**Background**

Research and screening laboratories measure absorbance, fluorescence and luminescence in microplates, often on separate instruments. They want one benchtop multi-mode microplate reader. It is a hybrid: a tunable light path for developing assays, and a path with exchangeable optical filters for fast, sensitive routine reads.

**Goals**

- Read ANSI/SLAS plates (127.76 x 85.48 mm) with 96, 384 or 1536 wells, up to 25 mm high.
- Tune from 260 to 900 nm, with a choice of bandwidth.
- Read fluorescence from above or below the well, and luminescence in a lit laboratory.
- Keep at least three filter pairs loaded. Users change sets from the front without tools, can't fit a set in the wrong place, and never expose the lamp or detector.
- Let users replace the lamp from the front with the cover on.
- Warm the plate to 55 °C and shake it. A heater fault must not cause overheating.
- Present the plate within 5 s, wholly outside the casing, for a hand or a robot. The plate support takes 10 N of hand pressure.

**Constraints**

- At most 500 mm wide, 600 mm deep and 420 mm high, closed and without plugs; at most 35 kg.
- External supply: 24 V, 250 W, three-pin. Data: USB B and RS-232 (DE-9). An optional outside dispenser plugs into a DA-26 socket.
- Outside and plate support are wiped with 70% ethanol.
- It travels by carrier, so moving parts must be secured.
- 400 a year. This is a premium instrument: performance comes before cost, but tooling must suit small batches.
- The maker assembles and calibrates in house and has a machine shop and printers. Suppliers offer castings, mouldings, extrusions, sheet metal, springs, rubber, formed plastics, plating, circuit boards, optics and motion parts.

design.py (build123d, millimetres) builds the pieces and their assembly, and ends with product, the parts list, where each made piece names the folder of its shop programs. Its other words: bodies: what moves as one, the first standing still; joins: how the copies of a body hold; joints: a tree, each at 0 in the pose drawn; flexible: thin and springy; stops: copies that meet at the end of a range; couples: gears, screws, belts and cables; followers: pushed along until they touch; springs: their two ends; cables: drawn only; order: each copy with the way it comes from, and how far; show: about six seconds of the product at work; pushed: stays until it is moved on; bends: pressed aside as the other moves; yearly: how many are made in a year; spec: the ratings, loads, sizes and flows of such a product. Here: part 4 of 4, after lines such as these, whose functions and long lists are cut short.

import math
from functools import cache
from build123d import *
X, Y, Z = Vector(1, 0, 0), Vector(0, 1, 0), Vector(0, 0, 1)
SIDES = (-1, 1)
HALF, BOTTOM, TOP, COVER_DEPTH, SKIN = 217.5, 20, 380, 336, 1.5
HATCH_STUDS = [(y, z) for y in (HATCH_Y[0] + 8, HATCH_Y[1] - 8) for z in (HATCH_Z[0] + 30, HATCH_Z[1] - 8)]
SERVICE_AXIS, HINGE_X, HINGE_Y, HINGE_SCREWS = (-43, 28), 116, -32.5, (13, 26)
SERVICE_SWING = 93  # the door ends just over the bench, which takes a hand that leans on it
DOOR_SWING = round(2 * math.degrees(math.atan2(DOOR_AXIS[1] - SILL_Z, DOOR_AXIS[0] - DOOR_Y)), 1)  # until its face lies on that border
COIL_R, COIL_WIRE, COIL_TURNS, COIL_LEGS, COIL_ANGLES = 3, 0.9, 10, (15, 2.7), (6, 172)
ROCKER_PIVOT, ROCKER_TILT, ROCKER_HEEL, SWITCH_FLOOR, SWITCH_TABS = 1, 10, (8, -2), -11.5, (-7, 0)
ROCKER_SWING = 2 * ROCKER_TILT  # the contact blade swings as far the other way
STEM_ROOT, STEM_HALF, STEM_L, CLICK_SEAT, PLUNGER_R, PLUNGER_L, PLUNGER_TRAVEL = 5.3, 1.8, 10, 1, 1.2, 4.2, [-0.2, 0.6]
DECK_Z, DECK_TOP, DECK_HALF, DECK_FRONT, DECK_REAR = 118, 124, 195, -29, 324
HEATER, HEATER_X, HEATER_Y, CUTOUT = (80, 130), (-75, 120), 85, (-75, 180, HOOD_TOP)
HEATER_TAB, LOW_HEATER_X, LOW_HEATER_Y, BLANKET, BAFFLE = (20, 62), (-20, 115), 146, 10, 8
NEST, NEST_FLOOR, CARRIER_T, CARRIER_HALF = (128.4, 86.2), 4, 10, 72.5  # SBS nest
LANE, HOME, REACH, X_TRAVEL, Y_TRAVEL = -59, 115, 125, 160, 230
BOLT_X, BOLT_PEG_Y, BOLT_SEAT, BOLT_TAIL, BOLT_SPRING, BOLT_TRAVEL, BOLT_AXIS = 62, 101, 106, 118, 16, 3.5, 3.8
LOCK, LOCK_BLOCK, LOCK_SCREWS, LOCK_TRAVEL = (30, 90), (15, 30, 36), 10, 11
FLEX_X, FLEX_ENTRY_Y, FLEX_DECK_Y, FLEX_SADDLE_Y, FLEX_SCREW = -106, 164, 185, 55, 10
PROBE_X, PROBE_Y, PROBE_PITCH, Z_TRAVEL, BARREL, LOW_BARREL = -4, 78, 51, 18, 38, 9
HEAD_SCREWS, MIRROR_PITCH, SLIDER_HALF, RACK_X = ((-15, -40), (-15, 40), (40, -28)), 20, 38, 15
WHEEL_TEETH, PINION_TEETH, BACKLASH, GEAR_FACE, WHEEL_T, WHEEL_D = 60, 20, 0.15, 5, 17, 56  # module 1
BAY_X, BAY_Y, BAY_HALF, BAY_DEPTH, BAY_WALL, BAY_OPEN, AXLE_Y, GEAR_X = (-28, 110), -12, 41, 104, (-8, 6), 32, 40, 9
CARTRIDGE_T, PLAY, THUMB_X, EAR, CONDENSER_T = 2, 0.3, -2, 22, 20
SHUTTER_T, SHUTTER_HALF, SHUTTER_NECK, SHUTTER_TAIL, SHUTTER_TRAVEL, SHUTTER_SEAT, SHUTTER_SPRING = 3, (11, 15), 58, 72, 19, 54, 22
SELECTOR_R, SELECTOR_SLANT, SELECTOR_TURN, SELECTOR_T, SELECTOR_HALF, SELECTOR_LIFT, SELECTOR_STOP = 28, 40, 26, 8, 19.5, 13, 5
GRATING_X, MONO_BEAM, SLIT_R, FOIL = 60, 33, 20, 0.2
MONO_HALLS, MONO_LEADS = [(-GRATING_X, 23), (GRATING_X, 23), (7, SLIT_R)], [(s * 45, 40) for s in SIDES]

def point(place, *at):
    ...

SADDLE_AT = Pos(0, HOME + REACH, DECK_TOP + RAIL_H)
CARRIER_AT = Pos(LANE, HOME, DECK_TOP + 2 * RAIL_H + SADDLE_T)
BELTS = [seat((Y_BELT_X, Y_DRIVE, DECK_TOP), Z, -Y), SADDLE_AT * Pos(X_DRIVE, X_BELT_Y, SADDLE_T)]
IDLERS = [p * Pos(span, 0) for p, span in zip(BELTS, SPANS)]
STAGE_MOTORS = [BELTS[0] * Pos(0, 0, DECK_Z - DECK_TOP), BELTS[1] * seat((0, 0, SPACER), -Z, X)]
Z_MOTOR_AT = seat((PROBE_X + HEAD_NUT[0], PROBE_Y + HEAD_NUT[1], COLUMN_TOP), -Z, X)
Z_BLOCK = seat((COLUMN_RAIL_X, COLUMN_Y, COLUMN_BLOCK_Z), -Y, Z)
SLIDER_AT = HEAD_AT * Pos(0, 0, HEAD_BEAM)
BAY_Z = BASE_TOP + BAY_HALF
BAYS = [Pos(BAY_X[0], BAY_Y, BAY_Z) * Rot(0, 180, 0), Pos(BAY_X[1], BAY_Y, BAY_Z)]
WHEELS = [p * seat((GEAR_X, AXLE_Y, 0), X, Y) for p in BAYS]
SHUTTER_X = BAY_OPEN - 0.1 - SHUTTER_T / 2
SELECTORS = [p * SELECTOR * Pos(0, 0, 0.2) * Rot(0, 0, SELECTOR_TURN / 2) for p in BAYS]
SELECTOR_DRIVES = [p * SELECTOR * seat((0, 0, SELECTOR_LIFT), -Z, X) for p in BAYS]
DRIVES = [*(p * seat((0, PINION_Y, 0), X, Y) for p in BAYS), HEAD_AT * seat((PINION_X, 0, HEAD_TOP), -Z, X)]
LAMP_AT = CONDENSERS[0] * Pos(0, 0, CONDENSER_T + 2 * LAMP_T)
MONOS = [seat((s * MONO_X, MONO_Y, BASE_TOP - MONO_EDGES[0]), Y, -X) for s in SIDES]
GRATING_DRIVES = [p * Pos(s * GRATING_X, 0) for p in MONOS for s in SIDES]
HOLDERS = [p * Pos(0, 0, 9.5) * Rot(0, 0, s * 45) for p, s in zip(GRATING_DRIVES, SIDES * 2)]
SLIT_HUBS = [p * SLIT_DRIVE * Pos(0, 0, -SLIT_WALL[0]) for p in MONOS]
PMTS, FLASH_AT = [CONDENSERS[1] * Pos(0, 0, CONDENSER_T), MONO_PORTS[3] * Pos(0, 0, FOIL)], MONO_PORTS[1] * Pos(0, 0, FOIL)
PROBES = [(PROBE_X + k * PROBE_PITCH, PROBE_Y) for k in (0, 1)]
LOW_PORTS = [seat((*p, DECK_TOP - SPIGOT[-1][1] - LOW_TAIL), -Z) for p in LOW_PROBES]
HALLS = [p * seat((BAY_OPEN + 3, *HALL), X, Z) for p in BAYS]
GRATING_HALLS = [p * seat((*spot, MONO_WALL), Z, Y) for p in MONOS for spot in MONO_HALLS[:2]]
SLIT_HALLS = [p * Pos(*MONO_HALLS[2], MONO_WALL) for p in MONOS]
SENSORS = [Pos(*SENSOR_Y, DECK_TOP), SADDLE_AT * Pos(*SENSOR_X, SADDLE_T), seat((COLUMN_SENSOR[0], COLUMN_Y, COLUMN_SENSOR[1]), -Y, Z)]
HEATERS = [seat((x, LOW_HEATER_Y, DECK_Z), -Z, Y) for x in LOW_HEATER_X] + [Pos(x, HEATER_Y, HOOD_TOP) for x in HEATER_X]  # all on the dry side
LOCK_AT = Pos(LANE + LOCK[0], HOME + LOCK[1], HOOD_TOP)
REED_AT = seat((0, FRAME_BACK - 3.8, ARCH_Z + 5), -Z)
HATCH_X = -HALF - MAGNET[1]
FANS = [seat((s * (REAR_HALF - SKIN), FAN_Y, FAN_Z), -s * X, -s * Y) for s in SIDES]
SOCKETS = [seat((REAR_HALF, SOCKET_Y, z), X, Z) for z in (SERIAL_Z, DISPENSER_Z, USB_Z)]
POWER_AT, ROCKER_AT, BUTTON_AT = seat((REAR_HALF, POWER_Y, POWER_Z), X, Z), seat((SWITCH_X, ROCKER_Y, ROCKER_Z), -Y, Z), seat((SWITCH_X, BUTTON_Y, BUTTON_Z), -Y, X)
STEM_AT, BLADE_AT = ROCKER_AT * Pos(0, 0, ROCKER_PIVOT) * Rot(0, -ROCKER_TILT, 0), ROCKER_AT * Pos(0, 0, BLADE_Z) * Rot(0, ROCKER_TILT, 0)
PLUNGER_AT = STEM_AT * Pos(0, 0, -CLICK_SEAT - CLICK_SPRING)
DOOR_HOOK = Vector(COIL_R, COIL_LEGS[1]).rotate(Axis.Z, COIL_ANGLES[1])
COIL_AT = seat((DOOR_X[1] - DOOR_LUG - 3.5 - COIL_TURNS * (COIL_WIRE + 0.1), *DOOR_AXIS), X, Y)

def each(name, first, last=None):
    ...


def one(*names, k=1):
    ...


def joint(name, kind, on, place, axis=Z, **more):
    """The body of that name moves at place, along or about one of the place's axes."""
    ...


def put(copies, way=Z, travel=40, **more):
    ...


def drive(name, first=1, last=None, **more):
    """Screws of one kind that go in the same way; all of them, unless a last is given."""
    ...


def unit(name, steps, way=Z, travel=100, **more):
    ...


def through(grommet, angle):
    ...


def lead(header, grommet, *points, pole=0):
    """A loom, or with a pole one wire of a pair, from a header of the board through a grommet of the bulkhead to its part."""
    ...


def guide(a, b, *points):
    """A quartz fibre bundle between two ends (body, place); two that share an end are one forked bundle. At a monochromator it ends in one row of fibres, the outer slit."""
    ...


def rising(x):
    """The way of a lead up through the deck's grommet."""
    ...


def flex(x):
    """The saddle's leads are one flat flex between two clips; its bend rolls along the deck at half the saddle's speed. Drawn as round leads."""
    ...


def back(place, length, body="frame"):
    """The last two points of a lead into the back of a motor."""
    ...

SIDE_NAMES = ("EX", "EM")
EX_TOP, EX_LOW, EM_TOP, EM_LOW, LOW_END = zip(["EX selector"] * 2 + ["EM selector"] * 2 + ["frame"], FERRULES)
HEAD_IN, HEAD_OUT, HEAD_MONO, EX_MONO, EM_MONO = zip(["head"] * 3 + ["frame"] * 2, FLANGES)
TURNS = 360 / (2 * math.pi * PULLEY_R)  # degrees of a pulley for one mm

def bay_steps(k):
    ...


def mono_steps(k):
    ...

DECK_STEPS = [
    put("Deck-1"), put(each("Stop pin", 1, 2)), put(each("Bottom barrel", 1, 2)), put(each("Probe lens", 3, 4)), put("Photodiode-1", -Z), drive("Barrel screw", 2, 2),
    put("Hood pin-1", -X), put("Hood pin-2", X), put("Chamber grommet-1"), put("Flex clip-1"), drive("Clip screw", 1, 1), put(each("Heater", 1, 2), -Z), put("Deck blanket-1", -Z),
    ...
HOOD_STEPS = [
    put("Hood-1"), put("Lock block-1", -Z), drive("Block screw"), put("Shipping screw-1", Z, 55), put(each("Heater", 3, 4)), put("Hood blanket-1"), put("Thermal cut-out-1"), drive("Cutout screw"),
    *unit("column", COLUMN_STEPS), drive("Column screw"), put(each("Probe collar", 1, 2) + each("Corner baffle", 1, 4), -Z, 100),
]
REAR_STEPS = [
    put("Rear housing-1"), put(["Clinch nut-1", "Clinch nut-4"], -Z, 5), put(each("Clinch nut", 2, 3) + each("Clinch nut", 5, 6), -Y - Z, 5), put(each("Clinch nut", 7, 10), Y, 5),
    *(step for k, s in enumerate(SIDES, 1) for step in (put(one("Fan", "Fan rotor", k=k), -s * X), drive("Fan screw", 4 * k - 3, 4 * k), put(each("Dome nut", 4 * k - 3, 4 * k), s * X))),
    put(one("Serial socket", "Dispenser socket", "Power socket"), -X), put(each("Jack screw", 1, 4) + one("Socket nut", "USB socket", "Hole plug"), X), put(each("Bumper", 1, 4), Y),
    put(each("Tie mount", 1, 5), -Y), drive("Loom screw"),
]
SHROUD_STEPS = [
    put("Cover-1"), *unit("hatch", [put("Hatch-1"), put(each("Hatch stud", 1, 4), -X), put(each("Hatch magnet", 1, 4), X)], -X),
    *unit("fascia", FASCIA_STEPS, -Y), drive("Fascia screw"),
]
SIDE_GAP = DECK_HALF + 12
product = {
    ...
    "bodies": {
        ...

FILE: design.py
        "y": [*one("Saddle", "X rail", "X motor", "X belt", "Belt clamp"), *one("Idler screw", "Home sensor", "Sensor screw", "Flex clip", "Clip screw", k=2), *each("Y carriage", 1, 2), *each("Stop pin", 3, 4),
              *each("Spacer", 1, 4), *each("X motor screw", 1, 4), *each("Motor washer", 5, 8), *each("X rail screw", 1, 5), *each("Saddle screw", 1, 8), *each("Clamp screw", 1, 2), *each("Belt screw", 1, 2)],
        "x": [*one("Carrier", "X carriage", "Bolt spring"), "Belt clamp-2", *each("Carrier screw", 1, 4), *each("Clamp screw", 3, 4), *each("Belt screw", 3, 4)],
        "y motor": one("Y motor shaft", "Pulley", "Pulley screw"), "x motor": ["X motor shaft-1", *one("Pulley", "Pulley screw", k=2)],
        "y idler": ["Idler-1"], "x idler": ["Idler-2"], "bolt": one("Bolt", "Bolt peg", "Peg screw"), "plate": ["Microplate-1"],
        "hatch": ["Hatch-1", *each("Hatch stud", 1, 4), *each("Hatch magnet", 1, 4)], "shipping lock": ["Shipping screw-1"],
        "plate door": one("Plate door", "Door magnet"), "service door": one("Service door", "Magnet"), "eject": ["Eject button-1"],
        "rocker": one("Rocker", "Rocker spring"), "contact blade": ["Contact blade-1"], "rocker plunger": ["Rocker plunger-1"],
        "head": [*one("Probe head", "Head lid", "Lead nut", "Z carriage"), "Small motor-3", *each("Top barrel", 1, 2), *each("Probe lens", 1, 2), *each("Guide flange", 1, 3), *each("Flange screw", 1, 3),
                 *each("Head screw", 1, 3), *each("Nut screw", 1, 2), *each("Lift screw", 1, 4), *each("Short motor screw", 1, 2)],
        "z motor": ["Lead screw-1"], "mirrors": ["Mirror slider-1", *each("Dichroic mirror", 1, 3)], "mirror motor": one("Small motor shaft", "Pinion", "Hub screw", k=3),
        **{f"{n} cartridge": one("Cartridge", "Cartridge plate", "Axle", "Axle screw", k=k) + each("Plate screw", 2 * k - 1, 2 * k) for k, n in enumerate(SIDE_NAMES, 1)},
        **{f"{n} shutter": [f"Shutter-{k}"] for k, n in enumerate(SIDE_NAMES, 1)},
        **{f"{n} selector": [*one("Selector", "Selector motor shaft", k=k), f"Hub screw-{k + 9}", *each("Guide ferrule", 2 * k - 1, 2 * k), *each("Ferrule screw", 2 * k - 1, 2 * k)] for k, n in enumerate(SIDE_NAMES, 1)},
        **{f"{n} wheel": [*one("Filter wheel", "Wheel magnet", k=k), *each("Filter", 4 * k - 3, 4 * k), *each("Filter clip", 4 * k - 3, 4 * k)] for k, n in enumerate(SIDE_NAMES, 1)},
        **{f"{n} motor": one("Small motor shaft", "Pinion", "Hub screw", k=k) for k, n in enumerate(SIDE_NAMES, 1)},
        **{f"{n} thumbscrew": [f"Thumbscrew-{k}"] for k, n in enumerate(SIDE_NAMES, 1)},
        **{f"{n} slits": one("Slit hub", "Slit wheel", "UV-cut filter", "Red filter", k=k) + one("Small motor shaft", "Hub screw", k=k + 3) + [f"Home magnet-{k + 4}"] for k, n in enumerate(SIDE_NAMES, 1)},
        **{f"grating {k}": [*one("Grating motor shaft", "Grating holder", "Grating", "Home magnet", k=k), f"Hub screw-{k + 5}"] for k in (1, 2, 3, 4)},
        **{f"fan {k}": [f"Fan rotor-{k}"] for k in (1, 2)},
    },
    "joins": [
        *([c, host, how] for copies, host, how in (
            (each("Insert", 1, 5), "Fascia-1", "press"), (each("Hatch stud", 1, 4), "Hatch-1", "press"), (each("Standoff", 1, 8), "Bulkhead-1", "press"),
            (each("Stop pin", 1, 2) + each("Bottom barrel", 1, 2), "Deck-1", "press"), (each("Stop pin", 3, 4), "Saddle-1", "press"), (each("Top barrel", 1, 2), "Probe head-1", "press"),
            (each("Clinch nut", 1, 10), "Rear housing-1", "press"), (each("Clinch nut", 11, 13), "Bulkhead-1", "press"), (each("Hood pin", 1, 2), "Deck-1", "press"),
            (each("Hatch magnet", 1, 4), "Hatch-1", "glue"), (["Door magnet-1"], "Plate door-1", "glue"), (one("Door switch", "Frame gasket"), "Door frame-1", "glue"),
            (["Hood blanket-1", *each("Corner baffle", 1, 4), *each("Probe collar", 1, 2)], "Hood-1", "glue"), (["Deck blanket-1"], "Deck-1", "glue"),
            (["Magnet-1"], "Service door-1", "glue"), (["Magnet-2"], "Fascia-1", "glue"), (each("Bumper", 1, 4), "Rear housing-1", "glue"),
            (each("Heater", 1, 2), "Deck-1", "glue"), (each("Heater", 3, 4), "Hood-1", "glue"), (each("Dichroic mirror", 1, 3), "Mirror slider-1", "glue"),
            (["Power switch-1"], "Fascia-1", "snap"), (one("USB socket", "Hole plug"), "Rear housing-1", "snap"),
            (each("Grommet", 1, 3), "Bulkhead-1", "snap"), (["Chamber grommet-1"], "Deck-1", "snap"),
            (each("Filter clip", 1, 4), "Filter wheel-1", "clamp"), (each("Filter clip", 5, 8), "Filter wheel-2", "clamp")) for c in copies),
        *([a, b, "glue"] for a, b in zip(each("Probe lens", 1, 4) + each("Grating", 1, 4), each("Top barrel", 1, 2) + each("Bottom barrel", 1, 2) + each("Grating holder", 1, 4))),
        *([*one(*pair, k=k), "glue"] for k in (1, 2) for pair in (("Slit wheel", "Slit hub"), ("UV-cut filter", "Slit wheel"), ("Red filter", "Slit wheel"), ("Wheel magnet", "Filter wheel"), ("Condenser lens", "Condenser"))),
        *([a, b, "glue"] for a, b in zip(each("Home magnet", 1, 6), each("Grating holder", 1, 4) + each("Slit hub", 1, 2))), *([*one("Key pin", "Filter bay", k=k), "press"] for k in (1, 2)),
    ],
    "joints": [  # the stage rests by friction and its motors' detent, motor current holds the other driven joints; wheels, gratings and slits home on their Hall sensors, and the selectors on their stops
        joint("y motor", "hinge", "frame", BELTS[0], -Z, range=[0, Y_TRAVEL * TURNS]), joint("y idler", "hinge", "frame", IDLERS[0], -Z),
        joint("y", "slide", "frame", SADDLE_AT, -Y, range=[0, Y_TRAVEL]),
        joint("x motor", "hinge", "y", BELTS[1], -Z, range=[0, X_TRAVEL * TURNS]), joint("x idler", "hinge", "y", IDLERS[1], -Z),
        joint("x", "slide", "y", CARRIER_AT * Pos(0, REACH), X, range=[0, X_TRAVEL]),
        joint("bolt", "slide", "x", CARRIER_AT * Pos(BOLT_X, BOLT_PEG_Y, NEST_FLOOR), Y, range=[0, BOLT_TRAVEL]),
        # the plate lies loose in the nest by its weight, and the bolt pushes it up to 0.7 sideways into the corner; here it only lifts
        joint("plate", "slide", "x", CARRIER_AT, range=[0, 20], comes_out=True, lifts_off=True, after={"y motor": Y_TRAVEL * TURNS}),
        joint("plate door", "hinge", "frame", COIL_AT, range=[0, DOOR_SWING]),
        joint("hatch", "slide", "frame", Pos(HATCH_X, *HATCH_STUDS[0]), -X, range=[0, 20], comes_out=True, holds_by=one("Hatch magnet", "Cover")),
        joint("shipping lock", "screw", "frame", LOCK_AT, -Z, range=[0, LOCK_TRAVEL / 0.8 * 360], pitch=0.8, after={"hatch": 20}),
        joint("service door", "hinge", "frame", Pos(0, *SERVICE_AXIS), X, range=[0, SERVICE_SWING], holds_by=each("Magnet", 1, 2)),
        joint("rocker", "hinge", "frame", STEM_AT, Y, range=[0, ROCKER_SWING]), joint("contact blade", "hinge", "frame", BLADE_AT, -Y, range=[0, ROCKER_SWING]),
        joint("rocker plunger", "slide", "rocker", PLUNGER_AT, range=PLUNGER_TRAVEL), joint("eject", "slide", "frame", BUTTON_AT, -Z, range=[0, 1.5]),
        joint("z motor", "hinge", "frame", Z_MOTOR_AT, -Z, range=[0, Z_TRAVEL * 180]), joint("head", "slide", "frame", Z_BLOCK, -X, range=[0, Z_TRAVEL]),
        joint("mirror motor", "hinge", "head", DRIVES[2], range=[s * math.degrees(2 * MIRROR_PITCH / PINION_TEETH) for s in SIDES]),
        joint("mirrors", "slide", "head", SLIDER_AT, Y, range=[-MIRROR_PITCH, MIRROR_PITCH]),
        *(j for k, n in enumerate(SIDE_NAMES) for j in (
            joint(f"{n} thumbscrew", "screw", "frame", BAYS[k] * Pos(THUMB_X, 0), -Y, range=[0, 4320], pitch=0.5, comes_out=True, after={"service door": 90}),
            joint(f"{n} cartridge", "slide", "frame", BAYS[k] * Pos(19, 30), -Y, range=[0, 90], comes_out=True, after={"service door": 90, f"{n} thumbscrew": 4320}),
            joint(f"{n} shutter", "slide", "frame", BAYS[k] * Pos(SHUTTER_X, SHUTTER_SEAT), -Y, range=[0, SHUTTER_TRAVEL]),
            joint(f"{n} selector", "hinge", "frame", SELECTORS[k], -Z, range=[0, SELECTOR_TURN]),
            joint(f"{n} motor", "hinge", "frame", DRIVES[k]), joint(f"{n} wheel", "hinge", f"{n} cartridge", WHEELS[k]), joint(f"{n} slits", "hinge", "frame", SLIT_HUBS[k]))),
        *(joint(f"grating {k}", "hinge", "frame", p) for k, p in enumerate(HOLDERS, 1)), *(joint(f"fan {k}", "hinge", "frame", p) for k, p in enumerate(FANS, 1)),
    ],

    # stage and head halt just short of their stops, by home sensor and step count; with no plate in the nest, the bolt's peg meets the end of its slot
    "stops": [{"joint": j, "at": value, "between": one(a) + [b]} for j, value, a, b in (
        ("y", 0, "Y carriage", "Stop pin-1"), ("y", Y_TRAVEL, "Y carriage", "Stop pin-2"), ("x", 0, "X carriage", "Stop pin-3"), ("x", X_TRAVEL, "X carriage", "Stop pin-4"),
        ("head", 0, "Head lid", "Column-1"), ("head", Z_TRAVEL, "Probe head", "Column-1"), ("bolt", 0, "Bolt", "Microplate-1"), ("bolt", BOLT_TRAVEL, "Bolt peg", "Carrier-1"),
        ("mirrors", -MIRROR_PITCH, "Mirror slider", "Probe head-1"), ("mirrors", MIRROR_PITCH, "Mirror slider", "Probe head-1"),
        ("plate door", 0, "Plate door", "Door frame-1"), ("plate door", DOOR_SWING, "Plate door", "Door frame-1"),
        ("service door", 0, "Service door", "Fascia-1"), ("service door", SERVICE_SWING, "Service door", "Hinge bracket-1"),
        *((j, end, piece, "Power switch-1") for j, piece in (("rocker", "Rocker"), ("contact blade", "Contact blade")) for end in (0, ROCKER_SWING)),
        ("shipping lock", LOCK_TRAVEL / 0.8 * 360, "Shipping screw", "Hood-1"))] + [
        {"joint": f"{n} {j}", "at": value, "between": [f"{a}-{k}", b]} for k, n in enumerate(SIDE_NAMES, 1) for j, value, a, b in (
            ("cartridge", 0, "Cartridge plate", f"Filter bay-{k}"), ("shutter", SHUTTER_TRAVEL, "Shutter", f"Shutter guide-{k}"),
            ("selector", 0, "Selector", f"Selector spacer-{2 * k - 1}"), ("selector", SELECTOR_TURN, "Selector", f"Selector spacer-{2 * k}"))],
    "couples": [
        {"follows": "y", "drive": "y motor", "ratio": 1 / TURNS, "between": ["Belt clamp-1", "Pulley-1"], "belt": "Y belt-1"},
        {"follows": "x", "drive": "x motor", "ratio": 1 / TURNS, "between": ["Belt clamp-2", "Pulley-2"], "belt": "X belt-1"},
        {"follows": "y idler", "drive": "y motor", "between": ["Idler-1", "Pulley-1"], "belt": "Y belt-1"},
        {"follows": "x idler", "drive": "x motor", "between": ["Idler-2", "Pulley-2"], "belt": "X belt-1"},
        {"follows": "head", "drive": "z motor", "ratio": 2 / 360, "between": one("Lead nut", "Lead screw")},
        {"follows": "mirrors", "drive": "mirror motor", "ratio": math.radians(PINION_TEETH / 2), "between": ["Mirror slider-1", "Pinion-3"]},
        *({"follows": f"{n} wheel", "drive": f"{n} motor", "ratio": -PINION_TEETH / WHEEL_TEETH, "between": one("Filter wheel", "Pinion", k=k)} for k, n in enumerate(SIDE_NAMES, 1)),
    ],
    "followers": [{"joint": "plate door", "between": one("Plate door", "Carrier"), "toward": -1}, {"joint": "bolt", "between": one("Bolt peg", "Hood"), "toward": -1},
                  {"joint": "contact blade", "between": one("Contact blade", "Rocker"), "pushed": True}, {"joint": "rocker plunger", "between": one("Rocker plunger", "Contact blade"), "toward": -1},
                  *({"joint": f"{n} shutter", "between": one("Shutter", "Cartridge plate", k=k), "toward": 1} for k, n in enumerate(SIDE_NAMES, 1))],
    "bends": [one("Probe collar", "Top barrel", k=k) for k in (1, 2)],
    "springs": [
        {"copy": "Rocker spring-1", "from": ["rocker plunger", PLUNGER_AT.position], "to": ["rocker", point(STEM_AT, 0, 0, -CLICK_SEAT)]},
        {"copy": "Bolt spring-1", "from": ["bolt", point(CARRIER_AT, BOLT_X, BOLT_SEAT, NEST_FLOOR + BOLT_AXIS)], "to": ["x", point(CARRIER_AT, BOLT_X, BOLT_SEAT + BOLT_SPRING, NEST_FLOOR + BOLT_AXIS)]},
        {"copy": "Door spring-1", "from": ["frame", point(COIL_AT, *Vector(COIL_R, -COIL_LEGS[0]).rotate(Axis.Z, COIL_ANGLES[0]))], "to": ["plate door", point(COIL_AT, *(DOOR_HOOK + 17 * Z))]},
        *({"copy": f"Shutter spring-{k}", "from": [f"{n} shutter", point(p, SHUTTER_X, SHUTTER_SEAT, 0)], "to": ["frame", point(p, SHUTTER_X, SHUTTER_SEAT + SHUTTER_SPRING, 0)]}
          for k, n, p in zip((1, 2), SIDE_NAMES, BAYS)),
    ],
    # leads are drawn taut and without plugs: those to the hood hang in a loop, those to the fascia and the lamp unplug, and a heater's carry its thermistor's pair
    "cables": [
        *(lead("Power", None, *back(POWER_AT * Pos(3.5 * s, 0), 18), pole=s) for s in SIDES),
        lead("Serial", None, *back(SOCKETS[0], 13.5)), lead("Dispenser", None, *back(SOCKETS[1], 13.5)), lead("USB", None, *back(SOCKETS[2], 16)),
        *(lead("Rocker", "low", (-150, 200, 55 + 2 * s), (-164, 30, 62 + 2 * s), *back(ROCKER_AT * Pos(x, 0), 20), pole=s) for s, x in zip(SIDES, SWITCH_TABS)),
        *(lead("Eject", "low", (-150, 200, 95 + 2 * s), (-164, 30, 95 + 2 * s), *back(BUTTON_AT * Pos(2.5 * s, 0), 23), pole=s) for s in SIDES),
        lead("Y", "low", (-70, 285, 62), *back(STAGE_MOTORS[0], 34)), lead("X", "chamber", *flex(-2), *(("y", point(STAGE_MOTORS[1], 0, y, z)) for y, z in ((-24, 14), (-30, -8), (-21.15, -14)))),
        *(lead(f"{n} selector", "low", (41 + 3 * s, 120, 50), (41 + 3 * s, 50, 50), *back(p, 32)) for n, p, s in zip(SIDE_NAMES, SELECTOR_DRIVES, SIDES)),
        *(lead("Door", "high", (-120, 150, 262 + 2 * s), (-40, 0, 262 + 2 * s), *back(REED_AT * Pos(s, 0), 0), pole=s) for s in SIDES),
        *(lead(f"{n} wheel", "low", (36, 120, BAY_Z), (36, 72, BAY_Z), *back(p, 32)) for n, p in zip(SIDE_NAMES, DRIVES)),
        lead("Z", "high", (-30, 170, 345), *(point(Z_MOTOR_AT, x, 0, -28) for x in (-40, -21.15))), lead("Mirror", "high", (-50, 160, 300), (-15, 85, 322), *back(DRIVES[2], 32, "head")),
        *(lead(f"Grating {k}", None, point(p, 0, 60, -30), point(p, 0, 18, -45)) for k, p in enumerate(GRATING_DRIVES, 1)),
        *(lead(f"Slit {k}", None, *(point(p, *q) for q in ((-45, 40, -20), (-45, 40, 12), (-52, 25, MONO_BEAM), (-41, SLIT_R, MONO_BEAM)))) for k, p in enumerate(MONOS, 1)),
        *(lead("Lamp", "low", (-100, 200, 70 + 2 * s), (-138, 50, BAY_Z + 2 * s), *(point(LAMP_AT, 0, 2 * s, z) for z in (50, 38)), pole=s) for s in SIDES),
        lead("Flash", None, point(FLASH_AT, 30, 0, 64), point(FLASH_AT, 30, 0, 44)),
        lead("PMT 1", "low", (150, 200, BAY_Z), point(PMTS[0], 76, 0, 5), point(PMTS[0], 56, 0, 5)), lead("PMT 2", None, point(PMTS[1], 40, 0, 50), point(PMTS[1], 40, 0, 26)),
        lead("Photodiode", "low", (PROBES[1][0], 130, 58), *(point(LOW_PORTS[1], 0, 0, z) for z in (30, 18))),
        *(lead(f"Home {k}", "low", (p.position.X, 190, 70), *(point(p * Pos(0, 0, 5), 0, 0, 0) + y * Y for y in (50, 6))) for k, p in enumerate(HALLS, 4)),
        *(lead(f"Home {k}", None, *(point(MONOS[m], *MONO_LEADS[side], z) for z in (-25, -8, 8, 14)), point(p, *way, 5))
          for k, p, (m, side, way) in zip(range(6, 12), GRATING_HALLS + SLIT_HALLS, [(m, side, (4, 0)) for m in (0, 1) for side in (0, 1)] + [(m, 1, (4, 0)) for m in (0, 1)])),
        lead("Home 1", "chamber", *rising(5), (FLEX_X + 30, FLEX_ENTRY_Y + 10, DECK_TOP + 2), point(SENSORS[0], 0, -30, 2), point(SENSORS[0], 0, -6, 2)),
        lead("Home 2", "chamber", *flex(2), *(("y", point(SENSORS[1], x, y, z)) for x, y, z in ((-14, 9, 6), (-4, 3, 5)))),
        lead("Home 3", "high", (70, 200, 315), point(SENSORS[2], 0, -20, 5), point(SENSORS[2], 0, -6, 5)),
        *(lead(f"Heater {k}", grommet, *(point(HEATERS[k - 1], x + 3 * s, y, z) for x, y, z in (*way, (*HEATER_TAB, 0.5))), pole=s) for s in SIDES
          for grommet, pair, way in (("low", (1, 2), ((90, 40, 24), (24, 62, 14))), ("high", (3, 4), ((20, 215, 22), (20, 90, 22), (20, 63, 12)))) for k in pair),
        *(lead("Cut-out", "high", point(Pos(CUTOUT), 4 * s, 10, 25), point(Pos(CUTOUT), 4 * s, 0, 11), pole=s) for s in SIDES),
        *(lead(f"Fan {k}", None, point(p, 2 * s, -35, 15), point(p, 2 * s, -20, 5), pole=s) for k, p in enumerate(FANS, 1) for s in SIDES),
        guide(EX_TOP, HEAD_IN, (30, 20, 52), (20, 60, 44), (0, 150, 48), (-170, 150, 70), *[(-SIDE_GAP, 120, z) for z in (105, 130, 190, 215)], (-160, 95, 250)),
        guide(EM_TOP, HEAD_OUT, (48, 16, 96), (62, 50, 100), (70, 100, 70), (170, 150, 70), *[(SIDE_GAP, 120, z) for z in (105, 130, 190, 215)], (130, 40, 320), (20, 40, 335)),
        guide(EX_LOW, LOW_END, (26, 36, 52), (21, 60, 46)), guide(EM_LOW, LOW_END, (48, 30, 78), (34, 52, 56), (24, 68, 48)),
        guide(EX_MONO, HEAD_MONO, (-110, 410, 235), *through("high", 0), (-60, 90, 355), (30, 70, 345)),
        guide(EM_MONO, HEAD_MONO, (60, 420, 240), (-130, 405, 255), *through("high", 180), (-70, 80, 350), (30, 65, 340)),
    ],
    "order": [
        put("Base-1"), drive("Leg stud"), put(each("Leg", 1, 6), -Z), put(each("Foot", 1, 6), -Z), *bay_steps(1), *bay_steps(2),
        *unit("condenser", [put("Condenser-1"), put("Condenser lens-1", -X)]),
        *unit("detector", [put("Condenser-2"), put("Condenser lens-2", X), put("Photomultiplier-1", X), drive("Module screw", 1, 2)]), drive("Base screw", 5, 8),
        put(each("Post", 1, 4)), drive("Post screw", 1, 4), *unit("deck", DECK_STEPS), drive("Post screw", 5, 8), put("Guide ferrule-5", -Z, 10), drive("Barrel screw", 1, 1),
        put("Microplate-1"),  # the user lays it in at the last, with the carrier run out
        *unit("hood", HOOD_STEPS, Z, 150), drive("Hood screw", 1, 3), drive("Hood screw", 4, 6),
        put("Guide flange-1", -X, 10), drive("Flange screw", 1, 1), put(each("Guide flange", 2, 3), Z, 10), drive("Flange screw", 2, 3),
        *unit("bulkhead", [put("Bulkhead-1"), put(each("Clinch nut", 11, 13)), put(each("Standoff", 1, 8), -Y), put(each("Grommet", 1, 3), Y), put("Board-1", Y), drive("Board screw")], Y), drive("Base screw", 9, 11),
        *mono_steps(1), *mono_steps(2), put(each("Guide flange", 4, 5), Z, 10), drive("Flange screw", 4, 5),
        *unit("rear housing", REAR_STEPS, Y, 150), drive("Rear screw"), drive("Tie screw"),
        put("Rear lid-1"), *(drive("Rear lid screw", a, b) for a, b in ((1, 1), (2, 3), (4, 4), (5, 6))),
        *unit("lamp", [put("Lamp bracket-1"), put("Halogen lamp-1", -X), drive("Lamp screw")], -Y), put("Lamp shield-1", -Y, 70), drive("Shield screw"),
        *unit("shroud", SHROUD_STEPS, -Y, 380), put("Washer-1", -X), put("Washer-2", X), drive("Cover screw", 1, 1), drive("Cover screw", 2, 2),
    ],
    "show": [
        {"move": {"rocker": ROCKER_SWING}, "seconds": 0.3}, {"move": {"y motor": Y_TRAVEL * TURNS}, "seconds": 1.8}, {"move": {"y motor": 35 * TURNS}, "seconds": 1.6},
        {"light": True, "seconds": 0.4},
        {"move": {"z motor": Z_TRAVEL * 180, "x motor": 103 * TURNS, "EX motor": 270, "EM motor": 270, "grating 1": 20, "grating 2": -20,
                  "EX selector": SELECTOR_TURN, "EM selector": SELECTOR_TURN, "service door": 90}, "seconds": 2},
    ],
    "spec": {
        # the watts are the outside supply's rating, the size is the casing's without sockets, fan nuts and bumpers, and only the chamber reaches 65 C
        "volts": 24, "watts": 250, "size": [435, 531, 381], "range_c": [18, 65], "wetted": ["Microplate-1"], "meets": ["water"],
        "mates": [["Carrier-1", "SBS nest"], ["Microplate-1", "SBS plate"], ["Microplate-1", "wells 96"]],
        "hot": {name: 65 for name in each("Heater", 1, 4)},
        "loads": [{"on": "Carrier-1", "newtons": 10, "way": -Z, "at": point(CARRIER_AT, 0, 0, NEST_FLOOR)}, {"joint": "service door", "newtons": 15}, {"joint": "plate door", "newtons": 10}],
        "work": [
            {"drive": "y motor", "by": "motor", "out": "y", "travel": Y_TRAVEL, "newtons": 12, "rated": 260},
            {"drive": "x motor", "by": "motor", "out": "x", "travel": X_TRAVEL, "newtons": 5, "rated": 140},
            {"drive": "z motor", "by": "motor", "out": "head", "travel": Z_TRAVEL, "newtons": 15, "rated": 260},
        ],
        "acts": [
            {"act": "key press", "joint": "rocker", "from": 0, "to": ROCKER_SWING, "grip": "Rocker-1", "at": point(ROCKER_AT, 6, 0, 4.4), "hold": "Base-1",
             "by": ["Rocker spring-1", one("Rocker plunger", "Contact blade")], "curve": [[0, 3.2], [8, 2.6], [12, -0.3], [19.5, -1], [ROCKER_SWING, 3]], "source": "worked"},
            {"act": "key press", "joint": "eject", "from": 0, "to": 1.5, "grip": "Eject button-1", "at": point(BUTTON_AT, 0, 0, 3.2), "hold": "Base-1",
             "by": ["the bought button's spring"], "curve": [[0, 1], [1.3, 3], [1.5, 5]], "source": "guessed from such buttons"},
            {"act": "lift", "joint": "plate", "from": 0, "to": 20, "grip": "Microplate-1", "at": point(CARRIER_AT, 0, 0, NEST_FLOOR + 10), "hold": "Base-1",
             "by": [["Microplate-1", "Carrier-1"]], "curve": [[0, 0.5], [20, 0.45]], "source": "worked"},
            {"act": "open the service door", "joint": "service door", "from": 0, "to": SERVICE_SWING, "grip": "Service door-1", "at": [HINGE_X + 30, -50.5, BOTTOM + 3], "hold": "Base-1",
             "by": each("Magnet", 1, 2), "curve": [[0, 55], [2, 4], [5, -3], [45, -7], [SERVICE_SWING, -7]], "source": "worked"},  # two thumbs share it, one on each bottom corner
            {"act": "undo a thumbscrew", "joint": "EX thumbscrew", "from": 0, "to": 4320, "grip": "Thumbscrew-1", "at": point(BAYS[0], THUMB_X, -CARTRIDGE_T - 6.2, 0), "hold": "Base-1",
             "by": [["Thumbscrew-1", "Cartridge plate-1"]], "curve": [[0, 100], [20, 5], [4320, 3]], "source": "worked"},
            {"act": "draw out a filter cartridge", "joint": "EX cartridge", "from": SHUTTER_TRAVEL, "to": 90, "grip": "Cartridge plate-1", "at": point(BAYS[0], BAY_WALL[0] + 2, 0, 0), "hold": "Base-1",
             "by": [["Cartridge-1", "Filter bay-1"]], "curve": [[SHUTTER_TRAVEL, 0.6], [90, 0.6]], "source": "worked"},  # the shutter's spring has pushed it out so far
        ],
    },
}
